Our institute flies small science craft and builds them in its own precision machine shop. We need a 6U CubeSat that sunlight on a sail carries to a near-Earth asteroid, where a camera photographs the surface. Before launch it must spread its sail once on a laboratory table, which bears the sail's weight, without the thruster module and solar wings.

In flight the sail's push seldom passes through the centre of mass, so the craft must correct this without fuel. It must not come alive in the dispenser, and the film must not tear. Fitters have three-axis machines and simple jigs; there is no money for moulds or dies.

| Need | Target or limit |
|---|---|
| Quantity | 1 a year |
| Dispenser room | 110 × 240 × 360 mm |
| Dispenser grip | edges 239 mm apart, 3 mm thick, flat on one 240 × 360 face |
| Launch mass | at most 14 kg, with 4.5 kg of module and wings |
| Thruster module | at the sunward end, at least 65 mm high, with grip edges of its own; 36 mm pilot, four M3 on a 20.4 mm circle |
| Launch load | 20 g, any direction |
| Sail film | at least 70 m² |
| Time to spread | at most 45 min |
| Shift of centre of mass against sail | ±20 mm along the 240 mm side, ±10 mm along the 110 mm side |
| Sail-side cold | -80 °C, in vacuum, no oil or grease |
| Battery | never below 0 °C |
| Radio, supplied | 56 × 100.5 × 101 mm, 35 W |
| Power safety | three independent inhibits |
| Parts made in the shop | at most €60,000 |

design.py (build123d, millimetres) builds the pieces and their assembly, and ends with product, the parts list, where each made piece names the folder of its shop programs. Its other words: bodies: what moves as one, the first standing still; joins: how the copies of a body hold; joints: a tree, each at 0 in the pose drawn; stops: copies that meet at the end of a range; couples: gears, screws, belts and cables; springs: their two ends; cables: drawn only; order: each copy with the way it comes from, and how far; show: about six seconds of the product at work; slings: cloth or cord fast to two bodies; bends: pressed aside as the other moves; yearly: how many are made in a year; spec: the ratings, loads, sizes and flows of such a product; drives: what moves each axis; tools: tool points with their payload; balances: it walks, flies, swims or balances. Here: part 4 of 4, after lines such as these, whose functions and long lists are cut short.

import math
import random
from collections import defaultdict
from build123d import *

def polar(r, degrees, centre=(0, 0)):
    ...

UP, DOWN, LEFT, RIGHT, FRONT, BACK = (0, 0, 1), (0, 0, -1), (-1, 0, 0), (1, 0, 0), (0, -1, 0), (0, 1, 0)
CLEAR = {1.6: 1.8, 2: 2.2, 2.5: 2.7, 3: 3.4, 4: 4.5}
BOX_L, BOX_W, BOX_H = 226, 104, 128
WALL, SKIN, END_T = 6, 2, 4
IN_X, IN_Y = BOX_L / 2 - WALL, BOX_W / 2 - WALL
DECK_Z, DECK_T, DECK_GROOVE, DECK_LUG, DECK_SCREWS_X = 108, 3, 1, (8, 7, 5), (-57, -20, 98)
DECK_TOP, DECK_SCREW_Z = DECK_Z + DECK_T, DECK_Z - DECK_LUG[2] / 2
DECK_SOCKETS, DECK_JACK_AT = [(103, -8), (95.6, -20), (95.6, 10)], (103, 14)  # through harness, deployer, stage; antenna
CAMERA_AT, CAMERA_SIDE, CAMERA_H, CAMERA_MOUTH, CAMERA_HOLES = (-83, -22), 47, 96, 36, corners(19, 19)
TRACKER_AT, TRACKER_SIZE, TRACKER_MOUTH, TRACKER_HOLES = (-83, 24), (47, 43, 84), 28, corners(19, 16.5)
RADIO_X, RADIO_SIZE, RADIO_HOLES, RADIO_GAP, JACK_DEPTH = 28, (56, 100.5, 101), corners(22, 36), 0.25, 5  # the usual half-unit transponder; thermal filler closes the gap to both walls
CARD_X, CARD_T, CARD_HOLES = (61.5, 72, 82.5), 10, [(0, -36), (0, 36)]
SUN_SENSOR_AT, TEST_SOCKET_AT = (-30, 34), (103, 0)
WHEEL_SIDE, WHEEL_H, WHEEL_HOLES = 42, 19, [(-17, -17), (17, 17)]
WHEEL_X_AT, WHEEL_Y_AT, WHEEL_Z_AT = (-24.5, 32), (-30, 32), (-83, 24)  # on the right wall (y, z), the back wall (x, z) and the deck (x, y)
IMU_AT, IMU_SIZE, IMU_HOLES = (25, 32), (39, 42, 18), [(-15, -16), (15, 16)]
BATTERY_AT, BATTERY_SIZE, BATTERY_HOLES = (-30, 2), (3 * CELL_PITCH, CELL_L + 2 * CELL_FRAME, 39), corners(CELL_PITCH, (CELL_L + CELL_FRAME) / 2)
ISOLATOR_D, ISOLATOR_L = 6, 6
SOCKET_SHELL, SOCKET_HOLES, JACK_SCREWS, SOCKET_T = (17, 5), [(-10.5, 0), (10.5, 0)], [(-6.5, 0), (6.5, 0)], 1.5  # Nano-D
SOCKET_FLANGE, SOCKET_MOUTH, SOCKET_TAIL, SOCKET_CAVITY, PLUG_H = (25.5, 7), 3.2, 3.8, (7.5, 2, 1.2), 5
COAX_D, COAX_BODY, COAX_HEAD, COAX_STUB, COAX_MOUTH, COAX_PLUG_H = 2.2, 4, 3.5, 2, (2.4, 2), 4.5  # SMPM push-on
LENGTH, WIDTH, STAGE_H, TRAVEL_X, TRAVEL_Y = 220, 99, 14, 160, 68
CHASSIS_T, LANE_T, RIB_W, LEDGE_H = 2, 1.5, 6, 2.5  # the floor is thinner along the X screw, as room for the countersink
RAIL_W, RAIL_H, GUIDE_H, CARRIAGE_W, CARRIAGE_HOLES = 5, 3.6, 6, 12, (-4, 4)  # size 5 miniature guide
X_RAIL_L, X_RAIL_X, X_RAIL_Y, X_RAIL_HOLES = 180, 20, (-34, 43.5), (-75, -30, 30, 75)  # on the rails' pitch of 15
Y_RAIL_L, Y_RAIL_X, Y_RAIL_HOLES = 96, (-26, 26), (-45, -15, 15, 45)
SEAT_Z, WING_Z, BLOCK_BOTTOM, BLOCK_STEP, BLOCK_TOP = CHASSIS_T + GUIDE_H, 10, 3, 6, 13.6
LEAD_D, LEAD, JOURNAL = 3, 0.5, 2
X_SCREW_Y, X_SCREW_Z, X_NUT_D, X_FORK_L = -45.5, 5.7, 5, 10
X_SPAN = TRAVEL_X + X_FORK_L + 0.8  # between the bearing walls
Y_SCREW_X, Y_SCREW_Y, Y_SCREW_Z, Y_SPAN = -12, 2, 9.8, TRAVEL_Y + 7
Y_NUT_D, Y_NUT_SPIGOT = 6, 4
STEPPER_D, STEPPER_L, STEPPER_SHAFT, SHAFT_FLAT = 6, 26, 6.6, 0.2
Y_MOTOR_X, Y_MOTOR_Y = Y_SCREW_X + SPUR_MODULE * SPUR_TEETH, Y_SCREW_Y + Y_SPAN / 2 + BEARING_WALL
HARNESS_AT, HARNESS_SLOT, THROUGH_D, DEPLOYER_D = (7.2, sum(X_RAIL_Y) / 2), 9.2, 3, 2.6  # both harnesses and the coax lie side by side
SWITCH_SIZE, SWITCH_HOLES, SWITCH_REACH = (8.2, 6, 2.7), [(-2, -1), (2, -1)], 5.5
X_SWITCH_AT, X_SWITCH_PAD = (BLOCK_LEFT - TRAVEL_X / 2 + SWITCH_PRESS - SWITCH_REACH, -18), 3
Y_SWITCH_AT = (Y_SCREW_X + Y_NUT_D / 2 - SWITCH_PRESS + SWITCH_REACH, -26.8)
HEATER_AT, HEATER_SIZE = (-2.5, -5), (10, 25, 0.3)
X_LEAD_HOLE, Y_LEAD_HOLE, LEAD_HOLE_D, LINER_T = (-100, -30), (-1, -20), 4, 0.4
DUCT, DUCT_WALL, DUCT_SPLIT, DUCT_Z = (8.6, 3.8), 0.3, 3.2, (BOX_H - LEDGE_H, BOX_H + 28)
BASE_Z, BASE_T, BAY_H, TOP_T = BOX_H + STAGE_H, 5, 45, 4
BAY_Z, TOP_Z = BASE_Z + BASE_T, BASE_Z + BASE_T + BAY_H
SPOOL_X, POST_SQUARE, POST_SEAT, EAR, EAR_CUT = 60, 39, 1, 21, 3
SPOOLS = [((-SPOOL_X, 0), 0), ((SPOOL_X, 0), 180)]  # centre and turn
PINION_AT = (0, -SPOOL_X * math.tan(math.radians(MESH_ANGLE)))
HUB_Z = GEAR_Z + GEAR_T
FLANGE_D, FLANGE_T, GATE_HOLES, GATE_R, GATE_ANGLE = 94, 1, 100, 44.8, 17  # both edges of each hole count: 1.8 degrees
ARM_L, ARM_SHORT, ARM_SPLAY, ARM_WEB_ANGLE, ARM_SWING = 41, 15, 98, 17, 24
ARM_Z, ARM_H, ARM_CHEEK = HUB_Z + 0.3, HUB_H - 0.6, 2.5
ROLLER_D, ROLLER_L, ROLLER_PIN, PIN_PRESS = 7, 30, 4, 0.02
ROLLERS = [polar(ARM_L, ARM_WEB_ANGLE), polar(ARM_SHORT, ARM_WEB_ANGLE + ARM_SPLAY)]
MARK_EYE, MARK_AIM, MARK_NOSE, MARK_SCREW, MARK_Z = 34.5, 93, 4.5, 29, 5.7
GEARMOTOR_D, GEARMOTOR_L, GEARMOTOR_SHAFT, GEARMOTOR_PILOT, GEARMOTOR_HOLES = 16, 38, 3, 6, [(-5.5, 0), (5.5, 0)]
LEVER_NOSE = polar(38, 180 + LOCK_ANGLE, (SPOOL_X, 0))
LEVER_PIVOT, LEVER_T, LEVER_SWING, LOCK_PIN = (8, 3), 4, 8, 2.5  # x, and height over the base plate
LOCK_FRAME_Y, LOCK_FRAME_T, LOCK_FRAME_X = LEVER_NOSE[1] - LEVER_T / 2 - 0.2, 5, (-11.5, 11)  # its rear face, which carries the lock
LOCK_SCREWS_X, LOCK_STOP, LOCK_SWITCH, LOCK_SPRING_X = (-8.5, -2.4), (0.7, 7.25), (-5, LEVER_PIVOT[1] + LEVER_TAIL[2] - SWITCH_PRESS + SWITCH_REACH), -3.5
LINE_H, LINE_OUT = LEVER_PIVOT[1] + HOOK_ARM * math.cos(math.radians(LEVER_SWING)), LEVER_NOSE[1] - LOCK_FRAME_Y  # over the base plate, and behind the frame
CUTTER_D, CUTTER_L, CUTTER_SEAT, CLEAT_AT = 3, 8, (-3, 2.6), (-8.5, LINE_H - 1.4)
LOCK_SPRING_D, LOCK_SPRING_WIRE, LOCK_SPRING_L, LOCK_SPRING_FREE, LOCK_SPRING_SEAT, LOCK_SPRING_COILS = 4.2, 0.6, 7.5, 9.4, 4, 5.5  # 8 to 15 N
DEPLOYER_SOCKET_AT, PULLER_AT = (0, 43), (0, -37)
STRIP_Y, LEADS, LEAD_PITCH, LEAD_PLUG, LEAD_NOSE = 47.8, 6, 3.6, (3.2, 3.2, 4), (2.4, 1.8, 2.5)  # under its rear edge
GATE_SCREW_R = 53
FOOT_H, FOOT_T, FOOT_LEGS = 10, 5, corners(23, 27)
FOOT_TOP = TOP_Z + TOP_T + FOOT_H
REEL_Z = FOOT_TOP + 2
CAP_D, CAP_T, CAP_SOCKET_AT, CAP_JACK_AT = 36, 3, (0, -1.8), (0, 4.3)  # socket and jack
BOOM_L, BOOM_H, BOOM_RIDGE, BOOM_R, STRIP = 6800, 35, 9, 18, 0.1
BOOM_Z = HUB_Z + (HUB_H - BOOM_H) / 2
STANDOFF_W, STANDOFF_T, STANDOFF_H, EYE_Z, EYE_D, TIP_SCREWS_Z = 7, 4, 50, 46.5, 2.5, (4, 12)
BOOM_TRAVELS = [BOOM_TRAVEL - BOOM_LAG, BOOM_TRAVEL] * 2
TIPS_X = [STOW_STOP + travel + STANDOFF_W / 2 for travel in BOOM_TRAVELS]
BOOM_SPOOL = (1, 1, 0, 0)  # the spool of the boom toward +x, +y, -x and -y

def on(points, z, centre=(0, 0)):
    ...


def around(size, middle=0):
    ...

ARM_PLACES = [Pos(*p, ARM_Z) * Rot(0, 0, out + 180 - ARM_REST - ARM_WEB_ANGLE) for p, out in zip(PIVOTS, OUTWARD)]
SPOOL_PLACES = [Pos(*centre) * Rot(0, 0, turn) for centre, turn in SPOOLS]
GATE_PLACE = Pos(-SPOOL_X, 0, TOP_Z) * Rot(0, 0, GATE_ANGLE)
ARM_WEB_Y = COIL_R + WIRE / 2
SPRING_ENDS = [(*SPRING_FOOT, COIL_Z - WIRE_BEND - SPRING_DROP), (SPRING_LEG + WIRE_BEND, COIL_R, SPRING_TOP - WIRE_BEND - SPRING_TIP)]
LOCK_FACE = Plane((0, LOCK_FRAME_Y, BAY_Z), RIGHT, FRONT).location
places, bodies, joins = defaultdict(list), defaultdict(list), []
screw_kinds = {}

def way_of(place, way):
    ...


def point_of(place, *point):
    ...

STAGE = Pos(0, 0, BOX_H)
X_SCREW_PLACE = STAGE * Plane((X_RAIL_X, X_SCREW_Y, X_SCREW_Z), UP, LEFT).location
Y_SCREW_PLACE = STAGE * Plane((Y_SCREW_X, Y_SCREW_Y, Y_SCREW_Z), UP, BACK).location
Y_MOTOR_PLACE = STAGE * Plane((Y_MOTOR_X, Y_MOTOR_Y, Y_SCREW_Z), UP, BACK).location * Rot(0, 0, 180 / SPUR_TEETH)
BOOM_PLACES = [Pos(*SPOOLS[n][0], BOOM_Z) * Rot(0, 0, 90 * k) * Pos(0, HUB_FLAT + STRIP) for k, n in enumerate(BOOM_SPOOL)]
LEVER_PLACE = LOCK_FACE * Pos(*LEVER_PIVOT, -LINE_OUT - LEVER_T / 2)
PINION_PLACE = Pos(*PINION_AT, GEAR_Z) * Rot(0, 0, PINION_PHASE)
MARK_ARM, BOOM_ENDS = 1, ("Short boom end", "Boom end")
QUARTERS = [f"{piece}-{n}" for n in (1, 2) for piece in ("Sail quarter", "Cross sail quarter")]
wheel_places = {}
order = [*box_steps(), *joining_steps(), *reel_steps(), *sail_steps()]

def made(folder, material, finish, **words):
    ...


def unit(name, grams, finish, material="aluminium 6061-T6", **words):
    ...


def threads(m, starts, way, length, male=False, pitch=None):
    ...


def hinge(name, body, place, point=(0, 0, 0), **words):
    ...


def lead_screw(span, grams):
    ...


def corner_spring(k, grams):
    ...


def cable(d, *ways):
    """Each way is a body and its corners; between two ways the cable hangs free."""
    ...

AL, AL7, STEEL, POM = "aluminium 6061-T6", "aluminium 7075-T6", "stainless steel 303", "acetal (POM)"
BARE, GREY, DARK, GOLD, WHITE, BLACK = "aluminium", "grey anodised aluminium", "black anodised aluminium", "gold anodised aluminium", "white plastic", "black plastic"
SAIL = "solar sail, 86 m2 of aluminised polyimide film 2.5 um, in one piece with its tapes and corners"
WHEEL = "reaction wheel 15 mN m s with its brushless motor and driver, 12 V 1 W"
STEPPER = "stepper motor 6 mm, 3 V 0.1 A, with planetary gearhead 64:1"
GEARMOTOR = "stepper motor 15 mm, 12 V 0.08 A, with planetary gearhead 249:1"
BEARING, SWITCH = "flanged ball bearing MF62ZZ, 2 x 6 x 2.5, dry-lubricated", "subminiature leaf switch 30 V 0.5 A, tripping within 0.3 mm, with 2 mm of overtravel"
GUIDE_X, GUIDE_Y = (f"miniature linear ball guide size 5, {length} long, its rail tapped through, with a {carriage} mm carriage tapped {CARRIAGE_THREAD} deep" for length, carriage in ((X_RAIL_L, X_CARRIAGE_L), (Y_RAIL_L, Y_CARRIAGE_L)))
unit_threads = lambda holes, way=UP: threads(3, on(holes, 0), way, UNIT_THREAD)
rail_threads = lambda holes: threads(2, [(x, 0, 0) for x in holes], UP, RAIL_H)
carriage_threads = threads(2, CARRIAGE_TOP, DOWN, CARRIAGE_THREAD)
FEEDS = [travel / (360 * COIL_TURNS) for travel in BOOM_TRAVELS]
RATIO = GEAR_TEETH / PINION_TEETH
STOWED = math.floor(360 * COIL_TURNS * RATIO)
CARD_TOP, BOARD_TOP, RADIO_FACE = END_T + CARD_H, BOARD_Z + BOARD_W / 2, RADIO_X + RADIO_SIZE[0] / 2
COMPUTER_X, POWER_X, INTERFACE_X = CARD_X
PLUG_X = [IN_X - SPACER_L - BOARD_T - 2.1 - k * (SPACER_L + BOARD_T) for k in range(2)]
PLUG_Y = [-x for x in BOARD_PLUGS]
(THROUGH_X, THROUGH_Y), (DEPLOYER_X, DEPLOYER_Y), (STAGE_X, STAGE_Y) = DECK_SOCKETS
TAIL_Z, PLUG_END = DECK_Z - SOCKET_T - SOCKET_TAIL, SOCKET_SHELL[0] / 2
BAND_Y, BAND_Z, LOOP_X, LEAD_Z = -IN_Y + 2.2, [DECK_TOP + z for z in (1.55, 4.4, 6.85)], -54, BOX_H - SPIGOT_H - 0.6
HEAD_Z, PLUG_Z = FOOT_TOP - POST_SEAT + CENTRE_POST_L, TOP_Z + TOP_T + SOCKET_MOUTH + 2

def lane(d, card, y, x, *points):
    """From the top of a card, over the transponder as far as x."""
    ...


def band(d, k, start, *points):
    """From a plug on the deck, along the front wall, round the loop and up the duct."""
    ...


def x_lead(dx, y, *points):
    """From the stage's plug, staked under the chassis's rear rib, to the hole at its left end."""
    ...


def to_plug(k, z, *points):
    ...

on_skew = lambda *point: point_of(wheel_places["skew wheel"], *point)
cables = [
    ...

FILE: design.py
    lane(1, INTERFACE_X, -39, -8, (-8, -39, 58), on_skew(-8, 0, WHEEL_H + 8), on_skew(-8, -WHEEL_SIDE / 2 + 1, WHEEL_H + 8), on_skew(-8, -WHEEL_SIDE / 2 + 1, WHEEL_H)),
    lane(0.8, INTERFACE_X, 44.7, -7, (-7, 44.7, 6), (-7, SUN_SENSOR_AT[1], 6), (SUN_SENSOR_AT[0] + 4.5, SUN_SENSOR_AT[1], 6)),
    cable(1, ("bus", (INTERFACE_X + 2, 2, 40), (IN_X - WHEEL_H / 2, 2, 40), (IN_X - WHEEL_H / 2, WHEEL_X_AT[0] + WHEEL_SIDE / 2, 40))),
    cable(1, ("bus", (INTERFACE_X + 2, 30, 42), (IN_X - IMU_SIZE[2], 30, 42))),
    *[cable(1.4, ("bus", (POWER_X, PLUG_Y[0] + dy, CARD_TOP), (POWER_X, PLUG_Y[0] + dy, 101), (x, PLUG_Y[0] + dy, 101), (x, PLUG_Y[0] + dy, BOARD_TOP))) for x, dy in zip(PLUG_X, (1, -1))],
    # Each board's serial and arming lines go from the interface card into the same plug as its supply
    *[cable(0.8, ("bus", (INTERFACE_X, PLUG_Y[0] + dy, CARD_TOP), (INTERFACE_X, PLUG_Y[0] + dy, 99), (x, PLUG_Y[0] + dy, 99), (x, PLUG_Y[0] + dy, BOARD_TOP))) for x, dy in zip(PLUG_X, (2.5, -2.5))],
    # Ribbons from the deck's sockets, and the coax from its jack
    cable(1, ("bus", (THROUGH_X, THROUGH_Y, TAIL_Z), (THROUGH_X, THROUGH_Y, 99), (POWER_X + 3, THROUGH_Y, 99), (POWER_X + 3, THROUGH_Y, CARD_TOP))),
    cable(1, ("bus", (PLUG_X[0], PLUG_Y[2], BOARD_TOP), (PLUG_X[0], PLUG_Y[2], TAIL_Z))),
    cable(0.8, ("bus", (PLUG_X[1], PLUG_Y[1], BOARD_TOP), (PLUG_X[1], PLUG_Y[1], 99), (STAGE_X, STAGE_Y - 2, 99), (STAGE_X, STAGE_Y - 2, TAIL_Z))),
    cable(0.8, ("bus", (PLUG_X[1], PLUG_Y[2], BOARD_TOP), (PLUG_X[1], PLUG_Y[2], TAIL_Z + 1.5), (PLUG_X[1], STAGE_Y, TAIL_Z + 1.5), (STAGE_X - SOCKET_SHELL[1] / 2, STAGE_Y, TAIL_Z + 1.5))),
    cable(COAX_D, ("bus", (*DECK_JACK_AT, DECK_Z - COAX_STUB), (*DECK_JACK_AT, CARD_TOP + 8), (RADIO_FACE, DECK_JACK_AT[1], CARD_TOP + 8))),
    # The stage's leads
    x_lead(-0.6, IN_Y - 1.7, (-99.5, -30.5, BOX_H + X_SCREW_Z), (-105.3, -33, BOX_H + X_SCREW_Z), (-105.3, X_SCREW_Y + STEPPER_D / 2, BOX_H + X_SCREW_Z)),
    x_lead(0.6, IN_Y - 0.7, (-100.8, -29.5, BOX_H + 4.4), (X_SWITCH_AT[0], X_SWITCH_AT[1] - SWITCH_SIZE[0] / 2, BOX_H + 4.4)),
    cable(1.4, ("bus", (STAGE_X, STAGE_Y - PLUG_END, DECK_TOP + 2), (STAGE_X, -2, DECK_TOP + 2), (91.8, -8, DECK_TOP + 2), (91.8, -26, DECK_TOP + 2), (86, -36, DECK_TOP + 7), (80, -41.4, DECK_TOP + 7),
                (4, -41.4, DECK_TOP + 7), (-4, -39.5, DECK_TOP + 7), (-14, -39.5, BOX_H - 5), (LOOP_X + 6, -39.5, BOX_H - 5), (LOOP_X + 6, Y_LEAD_HOLE[1], BOX_H - 5), (LOOP_X + 20, Y_LEAD_HOLE[1], BOX_H - 5)),
          ("motor block", (-8, Y_LEAD_HOLE[1], BOX_H - 5), (*Y_LEAD_HOLE, BOX_H - 5), (*Y_LEAD_HOLE, BOX_H + 12), (Y_MOTOR_X, -5, BOX_H + 12), (Y_MOTOR_X, 8, BOX_H + 10.5), (Y_MOTOR_X, Y_MOTOR_Y - STEPPER_L, BOX_H + 10.5))),
    cable(0.6, ("motor block", (Y_LEAD_HOLE[0] - 1, Y_LEAD_HOLE[1], BOX_H + 4), (Y_LEAD_HOLE[0] - 1, Y_LEAD_HOLE[1], BOX_H + 9.5), (Y_LEAD_HOLE[0] - 1, Y_SWITCH_AT[1] + SWITCH_SIZE[0] / 2, BOX_H + 9.5))),
    cable(0.6, ("motor block", (Y_LEAD_HOLE[0] + 1, Y_LEAD_HOLE[1], BOX_H + 4), (Y_LEAD_HOLE[0] + 1, Y_LEAD_HOLE[1], BOX_H + 11), (1, -14, BOX_H + 11), (1, -14, BOX_H + SEAT_Z + HEATER_SIZE[2]))),
    # The band: through harness, deployer harness, coax
    band(THROUGH_D, 0, (THROUGH_X, THROUGH_Y - PLUG_END, BAND_Z[0]), BAY_Z + 24, (*CAP_SOCKET_AT, TOP_Z - 3), (*CAP_SOCKET_AT, HEAD_Z + CAP_T - SOCKET_TAIL)),
    band(DEPLOYER_D, 1, (DEPLOYER_X, DEPLOYER_Y - PLUG_END, DECK_TOP + 2.3), BAY_Z + 18, (4, 29.5, TOP_Z - 8), (4, 29.5, PLUG_Z), (4, DEPLOYER_SOCKET_AT[1] - SOCKET_SHELL[1] / 2, PLUG_Z)),
    band(COAX_D, 2, (DECK_JACK_AT[0], DECK_JACK_AT[1] - COAX_BODY / 2, BAND_Z[2]), BAY_Z + 13, (*CAP_JACK_AT, BAY_Z + 28), (*CAP_JACK_AT, HEAD_Z - COAX_STUB)),

    # The deployer's leads keep over the lock: gate, lock switch, cutter, motor, puller, mark sensor; a ribbon joins their strip to the socket
    cable(0.8, to_plug(0, BAY_Z + 32, point_of(GATE_PLACE, GATE_SCREW_R, 0, -6.5), polar(GATE_SCREW_R, GATE_ANGLE, SPOOLS[0][0]))),
    cable(0.8, to_plug(1, BAY_Z + 29, point_of(LOCK_FACE, LOCK_SWITCH[0], LOCK_SWITCH[1] - 2, -SWITCH_SIZE[2]), point_of(LOCK_FACE, LOCK_SWITCH[0], LOCK_SWITCH[1] - 2, -7), (LOCK_SWITCH[0], LOCK_FRAME_Y + 7))),
    cable(1, to_plug(2, BAY_Z + 31, (CUTTER_SEAT[0] - 1, LEVER_NOSE[1], BAY_Z + LINE_H + CUTTER_D / 2), (CUTTER_SEAT[0] - 1, LEVER_NOSE[1]))),
    cable(1, to_plug(3, BAY_Z + 33, polar(GEARMOTOR_D / 2, 115, PINION_AT), (-3.5, 10))),
    cable(1, to_plug(4, BAY_Z + 25.5, (*PULLER_AT, FOOT_TOP - FOOT_T - 24), PULLER_AT, (-9.6, -26), (-9.6, -8))),
    cable(0.8, (f"arm {MARK_ARM + 1}", point_of(ARM_PLACES[MARK_ARM], MARK_EYE - 2, ARM_WEB_Y - 3, MARK_Z), point_of(ARM_PLACES[MARK_ARM], MARK_EYE - 2, ARM_WEB_Y - 5, MARK_Z)),
          to_plug(5, BAY_Z + 27.5, (-8, 0), (-6, 8))),
    cable(0.5, ("deployer", (*DEPLOYER_SOCKET_AT, TOP_Z + TOP_T - SOCKET_TAIL), (*DEPLOYER_SOCKET_AT, TOP_Z - 2), (0, STRIP_Y - LEAD_PLUG[1] / 2, TOP_Z - 2))),
]

product = {
    "name": "Solar-sail CubeSat",
    "yearly": 1,
    "balances": True,
    "pieces": {
        # The box is its own radiator: 0.108 m2 under 25 um of anodising stand at 35 C with 47 W, at -10 C with the radio only listening, and at -41 C with it off.
        # The battery loses 0.06 W a kelvin through its screws, isolators and blanket, so 3 W of its heater's 5 then keep it at 10 C.
        "End plate": made("end_plate", AL, GREY), "Front wall": made("front_wall", AL, GREY), "Back wall": made("back_wall", AL, GREY),
        "Left wall": made("left_wall", AL, GREY), "Right wall": made("right_wall", AL, GREY), "Deck": made("deck", AL, BARE),
        "Box tab": made("box_tab", AL7, GREY), "Deployer tab": made("deployer_tab", AL7, GREY), "Stage lock": made("stage_lock", AL, GREY),
        "Wheel bracket": made("wheel_bracket", "aluminium 5052-H32", BARE),
        "Controller board": made("controller_board", "FR4", "green"),
        "Stage chassis": made("stage_chassis", AL7, BARE), "Motor block": made("motor_block", AL7, BARE),
        "X nut": made("x_nut", "phosphor bronze", "bronze", threads=threads(LEAD_D, [(-X_NUT_D / 2, 0, 0)], RIGHT, X_NUT_D)),
        "Y nut": made("y_nut", "phosphor bronze", "bronze", threads=threads(LEAD_D, [(0, -Y_NUT_D / 2, 0)], BACK, Y_NUT_D)),
        "Spur gear": made("spur_gear", STEEL, "stainless steel"), "Coupling": made("coupling", STEEL, "stainless steel"),
        "Base plate": made("base_plate", AL7, DARK), "Top plate": made("top_plate", AL7, DARK), "Duct holder": made("duct_holder", AL7, BARE),
        "Spool post": made("spool_post", AL7, DARK), "Pivot post": made("pivot_post", STEEL, "stainless steel"),
        "Hub": made("hub", AL7, BARE), "Root clamp": made("root_clamp", AL7, GOLD), "Spool gear": made("spool_gear", AL7, GREY),
        "Top flange": made("top_flange", AL7, DARK), "Encoder flange": made("encoder_flange", AL7, DARK), "Spool bushing": made("spool_bushing", "PTFE", WHITE),
        "Arm": made("arm", AL7, BARE), "Roller": made("roller", "PTFE", "#8a7a30 plastic"), "Spring sleeve": made("spring_sleeve", "PTFE", WHITE),
        "Guide ring": made("guide_ring", POM, BLACK), "Arm spring": made("arm_spring", "stainless spring steel 301", "stainless steel", flexible=True),
        "Pinion": made("pinion", STEEL, "stainless steel"), "Motor bracket": made("motor_bracket", AL7, BARE),
        "Lock lever": made("lock_lever", AL7, BARE), "Lock frame": made("lock_frame", AL7, BARE), "Lock spring": made("lock_spring", "stainless steel 304", "stainless steel"),
        "Post foot": made("post_foot", AL7, DARK), "Centre post": made("centre_post", AL7, DARK), "Post cap": made("post_cap", AL, GOLD),
        "Sail flange": made("sail_flange", AL, GOLD), "Spool tube": made("spool_tube", AL, GOLD), "Pillar": made("pillar", POM, WHITE),
        "Sail bushing": made("sail_bushing", "PTFE", "#c8893a plastic"), "Tip standoff": made("tip_standoff", AL7, DARK),
        **{piece: unit(SAIL, 85, "polished aluminium", "PET", flexible=True) for piece in ("Sail quarter", "Cross sail quarter")},
        "Edge tape": unit(SAIL, 12, "polished aluminium", "PET", flexible=True), "Load tape": unit(SAIL, 12, "#d9ae12 plastic", "PET", flexible=True),
        "Hole tape": unit(SAIL, 0.5, "#d9ae12 plastic", "PET", flexible=True),
        "Corner patch": unit(SAIL, 6, "polished aluminium", "PET"), "Corner tab": unit(SAIL, 3, BLACK, "PET"), "Corner band": unit(SAIL, 0.9, "polished aluminium", "PET"),
        "Restraint tab": unit("polyimide tape tab 14 x 104", 0.3, "#d9ae12 plastic", "PET", flexible=True),
        **{piece: unit("coilable TRAC boom, 6.8 m, two seam-welded strips 35 x 0.1", 195, "blackened steel", "stainless spring steel 301", flexible=True) for piece in ("Boom", *BOOM_ENDS)},
        "Long corner spring": corner_spring(0, 4), "Short corner spring": corner_spring(1, 3.4),
        "Camera": unit("science camera, 20 megapixels, 50 mm lens, 5 V 3 W", 390, DARK, threads=unit_threads(CAMERA_HOLES)),
        "Star tracker": unit("star tracker 5 V 1.5 W", 300, DARK, threads=unit_threads(TRACKER_HOLES)),
        "Transponder": unit("X-band deep-space transponder 12 V 35 W", 950, BARE, threads=unit_threads(RADIO_HOLES)),
        "Flight computer": unit("flight computer card 5 V 3 W", 130, "green", threads=unit_threads(CARD_HOLES)),
        "Power unit": unit("CubeSat power unit, 100 W, with three solid-state inhibits of 15 A and sixteen latching current-limited outlets of 12 V and 5 V", 150, "green", threads=unit_threads(CARD_HOLES)),
        "Interface card": unit("interface card 5 V 1 W", 110, "green", threads=unit_threads(CARD_HOLES)),
        "Battery": unit("lithium-ion battery 3S2P of 18650 cells, 11.1 V 6.4 Ah 12 A, with protection, thermistor, fused charge terminal and blanket", 330, "#3c6ea8 plastic", threads=unit_threads(BATTERY_HOLES, DOWN)),
        "Battery heater": unit("polyimide film heater 12 V 5 W, with a thermostat at 10 C and a cut-out at 45 C", 0.7, "#c8893a plastic", "PET"),
        "Battery isolator": unit(f"glass-epoxy spacer {ISOLATOR_D} x {CLEAR[3]} x {ISOLATOR_L}", 0.2, "#c9b8a4 plastic", "FR4"),
        "Wheel case": unit(WHEEL, 50, DARK, threads=unit_threads(WHEEL_HOLES)), "Flywheel": unit(WHEEL, 70, "stainless steel", STEEL),
        "Inertial unit": unit("MEMS inertial unit 5 V 1.5 W", 55, "#d9731f paint", threads=unit_threads(IMU_HOLES)),
        "Patch antenna": unit("X-band low-gain patch antenna", 3, "#c9b8a4 plastic", "FR4"),
        "Sun sensor": unit("coarse sun sensor, M6 body", 1, DARK, threads=threads(6, [(0, 0, 0)], DOWN, 3.5, True)),
        "Separation switch": unit("plunger switch 30 V 1 A, M6 body", 4, "stainless steel", STEEL, threads=threads(6, [(0, 0, 0)], DOWN, END_T - 0.5, True)),
        "Safety switch": unit("remove-before-flight pin switch 30 V 1 A, M6 body", 4, "stainless steel", STEEL, threads=threads(6, [(0, 0, 0)], DOWN, WALL, True)),
        "Socket": unit("Nano-D socket, 25 ways, keyed", 1.2, "nickel", threads=threads(1.6, on(JACK_SCREWS, 0), UP, SOCKET_MOUTH)), "Plug": unit("Nano-D plug, 25 ways, keyed", 1, "nickel"),
        "Coax jack": unit("SMPM coaxial feed-through jack, 50 ohm to 40 GHz, M3 body", 0.4, "brass", "brass C360", threads=threads(3, [(0, 0, 0)], DOWN, CAP_T, True)),
        "Coax plug": unit("SMPM coaxial right-angle plug, 50 ohm", 0.5, "brass", "brass C360"),
        "Lead socket": unit("strip of six keyed nano sockets, 4 ways each, 1 A", 0.4, BLACK, "PBT-GF30"), "Lead plug": unit("keyed nano plug, 4 ways, 1 A", 0.08, BLACK, "PBT-GF30"),
        "Harness grommet": unit(f"split flat-oval polyimide tube {DUCT[0]} x {DUCT[1]} x {DUCT_WALL}, {DUCT_Z[1] - DUCT_Z[0]} long", 0.2, "#c8893a plastic", "PET"),
        **{f"{size} grommet": unit(f"cable grommet of polyimide sleeving, {length} long", grams, "#c8893a plastic", "PET")
           for size, length, grams in (("Short", CHASSIS_T, 0.012), ("Long", SEAT_Z - BLOCK_BOTTOM, 0.03), ("Post", FOOT_T - POST_SEAT, 0.07))},
        "Cable anchor": unit("bonded cable anchor 8 x 8 with its tie", 0.2, WHITE, "PBT-GF30"),
        "Spacer": unit("round spacer 5 x 2.7 x 6", 0.2, BARE),
        "X rail": unit(GUIDE_X, 24, "stainless steel", STEEL, threads=rail_threads(X_RAIL_HOLES)), "X carriage": unit(GUIDE_X, 4, "stainless steel", STEEL, threads=carriage_threads),
        "Y rail": unit(GUIDE_Y, 13, "stainless steel", STEEL, threads=rail_threads(Y_RAIL_HOLES)), "Y carriage": unit(GUIDE_Y, 4.5, "stainless steel", STEEL, threads=carriage_threads),
        "X lead screw": lead_screw(X_SPAN, 9), "Y lead screw": lead_screw(Y_SPAN, 4),
        "Bearing outer ring": unit(BEARING, 0.3, "stainless steel", STEEL), "Bearing inner ring": unit(BEARING, 0.1, "stainless steel", STEEL),
        "Stage motor": unit(STEPPER, 4.5, "stainless steel", STEEL), "Stage motor shaft": unit(STEPPER, 0.25, "stainless steel", STEEL),
        "Switch": unit(SWITCH, 0.3, BLACK, "PBT-GF30"), "Switch leaf": unit(SWITCH, 0.02, "stainless steel", "stainless spring steel 301", flexible=True),
        "Tape heater": unit("polyimide tape heater 12 V 1 W with thermostat", 0.15, "#c8893a plastic", "PET"),
        "Boom motor": unit(GEARMOTOR, 40, "blackened steel", STEEL, threads=threads(2, on(GEARMOTOR_HOLES, 0), DOWN, 4)), "Boom motor shaft": unit(GEARMOTOR, 0.9, "stainless steel", STEEL),
        "Infrared gate": unit("slotted infrared switch 5 V 20 mA", 0.7, BLACK, "PBT-GF30", threads=threads(2, [(GATE_SCREW_R, 0, 0)], DOWN, 5)),
        "Mark sensor": unit("reflective infrared sensor 5 V 20 mA", 0.3, BLACK, "PBT-GF30"),
        "Line cutter": unit("nichrome line cutter in a ceramic sleeve, 12 V 1 A for 1 s", 0.2, WHITE, "glass"),
        "Pin puller": unit("shape-memory pin puller 12 V 1 A, M6 nose", 15, "stainless steel", STEEL, threads=threads(6, [(0, 0, 0)], UP, FOOT_T, True)),
        **{piece: {"bought": f"ISO2338 {d}x{length}", "finish": "stainless steel"}
           for piece, d, length in (("Roller pin", ROLLER_PIN, 35), ("Lock pin", LOCK_PIN, 8), ("Bracket pin", LOCK_PIN, 8), ("Rail pin", LOCK_PIN, 6))},
        "Clip": {"bought": "DIN6799 1.5", "finish": "stainless steel"}, "Nut M2.5": {"bought": "ISO4032 M2.5", "finish": "stainless steel"}, "Washer M2.5": {"bought": "ISO7089 M2.5", "finish": "stainless steel"},
        **{piece: {"bought": f"{standard} M{m}x{length}", "finish": "stainless steel"} for piece, (standard, m, length) in screw_kinds.items()},
    },
    "bodies": dict(bodies),
    "joins": joins,
    "joints": [
        {"name": "stage x", "type": "slide", "on": "bus", "moves": "motor block", "at": point_of(STAGE, X_RAIL_X, X_RAIL_Y[0], CHASSIS_T + RAIL_H / 2), "axis": RIGHT, "range": around(TRAVEL_X)},
        {"name": "stage y", "type": "slide", "on": "motor block", "moves": "deployer", "at": point_of(STAGE, Y_RAIL_X[0], 0, STAGE_H - RAIL_H / 2), "axis": BACK, "range": around(TRAVEL_Y)},
        hinge("x screw", "bus", X_SCREW_PLACE), hinge("y screw", "motor block", Y_SCREW_PLACE), hinge("y rotor", "motor block", Y_MOTOR_PLACE),
        hinge("pinion", "deployer", PINION_PLACE, range=[-STOWED, 0]),
        *[hinge(f"boom spool {n + 1}", "deployer", place, (0, 0, HUB_Z)) for n, place in enumerate(SPOOL_PLACES)],
        *[{"name": f"boom {k + 1}", "type": "slide", "on": "deployer", "moves": f"tip {k + 1}", "at": point_of(place, 0, 0, BOOM_H / 2), "axis": way_of(place, RIGHT),
           "range": [-BOOM_TRAVELS[k], 0]} for k, place in enumerate(BOOM_PLACES)],
        *[hinge(f"arm {k + 1}", "deployer", place, range=[-ARM_SWING, 0]) for k, place in enumerate(ARM_PLACES)],
        *[hinge(f"roller {2 * k + i + 1}", f"arm {k + 1}", place, (*p, ARM_H / 2)) for k, place in enumerate(ARM_PLACES) for i, p in enumerate(ROLLERS)],
        hinge("lock lever", "deployer", LEVER_PLACE, range=[0, LEVER_SWING]),
        hinge("sail spool", "deployer", Pos(0, 0, REEL_Z)),
        *[hinge(name, "bus", place) for name, place in wheel_places.items()],
    ],
    "couples": [
        {"follows": "x screw", "drive": "stage x", "ratio": 360 / LEAD, "between": ["X lead screw-1", "X nut-1"]},
        {"follows": "y screw", "drive": "stage y", "ratio": -360 / LEAD, "between": ["Y lead screw-1", "Y nut-1"]},
        {"follows": "y rotor", "drive": "y screw", "ratio": -1, "between": ["Spur gear-2", "Spur gear-1"]},
        *[{"follows": f"boom spool {n + 1}", "drive": "pinion", "ratio": -1 / RATIO, "between": [f"Spool gear-{2 - n}", "Pinion-1"]} for n in range(2)],
        *[{"follows": f"boom {k + 1}", "drive": f"boom spool {n + 1}", "ratio": -FEEDS[k], "between": [f"{BOOM_ENDS[k % 2]}-{k // 2 + 1}", f"Hub-{2 - n}"]} for k, n in enumerate(BOOM_SPOOL)],
    ],
    "drives": [
        {"joint": "stage x", "by": ["Stage motor-2", "Stage motor shaft-2"], "rated": 30, "peak": 40, "speed": 0.3},
        {"joint": "stage y", "by": ["Stage motor-1", "Stage motor shaft-1"], "rated": 30, "peak": 40, "speed": 0.1},
        {"joint": "pinion", "by": ["Boom motor-1", "Boom motor shaft-1"], "rated": 0.3, "peak": 0.45, "speed": 20},  # the gearhead's limits; the taut sail and friction ask about 0.1
        *[{"joint": name, "by": [f"Wheel case-{k + 1}", f"Flywheel-{k + 1}"], "rated": 0.004, "peak": 0.004, "speed": 36000} for k, name in enumerate(wheel_places)],
    ],
    # Each tip carries a quarter of the sail; in flight the stage also carries the thruster module and the wings, on the centre post.
    "tools": [*[{"on": f"Tip standoff-{k + 1}", "at": point_of(place, TIPS_X[k], -STRIP - STANDOFF_T / 2, EYE_Z), "payload_kg": 0.12} for k, place in enumerate(BOOM_PLACES)],
              {"on": "Post cap-1", "at": [0, 0, HEAD_Z + CAP_T], "payload_kg": 4.5}],
    "springs": [
        *[{"copy": f"Boom-{k + 1}", "from": [f"boom spool {n + 1}", [*SPOOLS[n][0], BOOM_Z + BOOM_RIDGE]], "to": [f"tip {k + 1}", point_of(BOOM_PLACES[k], BOOM_L / 2, 0, BOOM_RIDGE)]}
          for k, n in enumerate(BOOM_SPOOL)],
        *[{"copy": f"Arm spring-{k + 1}", "from": ["deployer", point_of(place, *SPRING_ENDS[0])], "to": [f"arm {k + 1}", point_of(place, *SPRING_ENDS[1])]} for k, place in enumerate(ARM_PLACES)],
        {"copy": "Lock spring-1", "from": ["deployer", [LOCK_SPRING_X, LEVER_NOSE[1], BAY_Z - LOCK_SPRING_SEAT]], "to": ["lock lever", [LOCK_SPRING_X, LEVER_NOSE[1], BAY_Z - LOCK_SPRING_SEAT + LOCK_SPRING_L]]},
    ],
    "stops": [{"joint": "lock lever", "at": 0, "between": ["Lock lever-1", "Lock pin-2"]},
              *[{"joint": f"boom {k + 1}", "at": -BOOM_TRAVELS[k], "between": [f"Tip standoff-{k + 1}", "Top plate-1"]} for k in range(4)]],
    "bends": [["Switch leaf-1", "Lock lever-1"], ["Switch leaf-2", "Y nut-1"], ["Switch leaf-3", "Motor block-1"]],
    "slings": [[copy, f"tip {k + 1}", f"tip {(k + 1) % 4 + 1}"] for k in range(4) for copy in (QUARTERS[k], f"Edge tape-{k + 1}", f"Load tape-{k + 1}")],
    "cables": cables,
    "order": order,
    "show": [
        {"move": {"pinion": round(-0.45 * STOWED), "sail spool": -360}, "seconds": 1.5},
        {"move": {"pinion": 0, "sail spool": 0}, "seconds": 2.5},
        {"move": {"stage x": TRAVEL_X / 2, "stage y": TRAVEL_Y / 2, **{name: 720 for name in wheel_places}}, "seconds": 0.7},
        {"move": {"stage x": -TRAVEL_X / 2, "stage y": -TRAVEL_Y / 2}, "seconds": 1},
        {"move": {"stage x": 0, "stage y": 0, **{name: 0 for name in wheel_places}}, "seconds": 0.7},
    ],
    "spec": {"grams": 8000, "volts": 11.1, "hot": {"Battery heater-1": 10}},
}
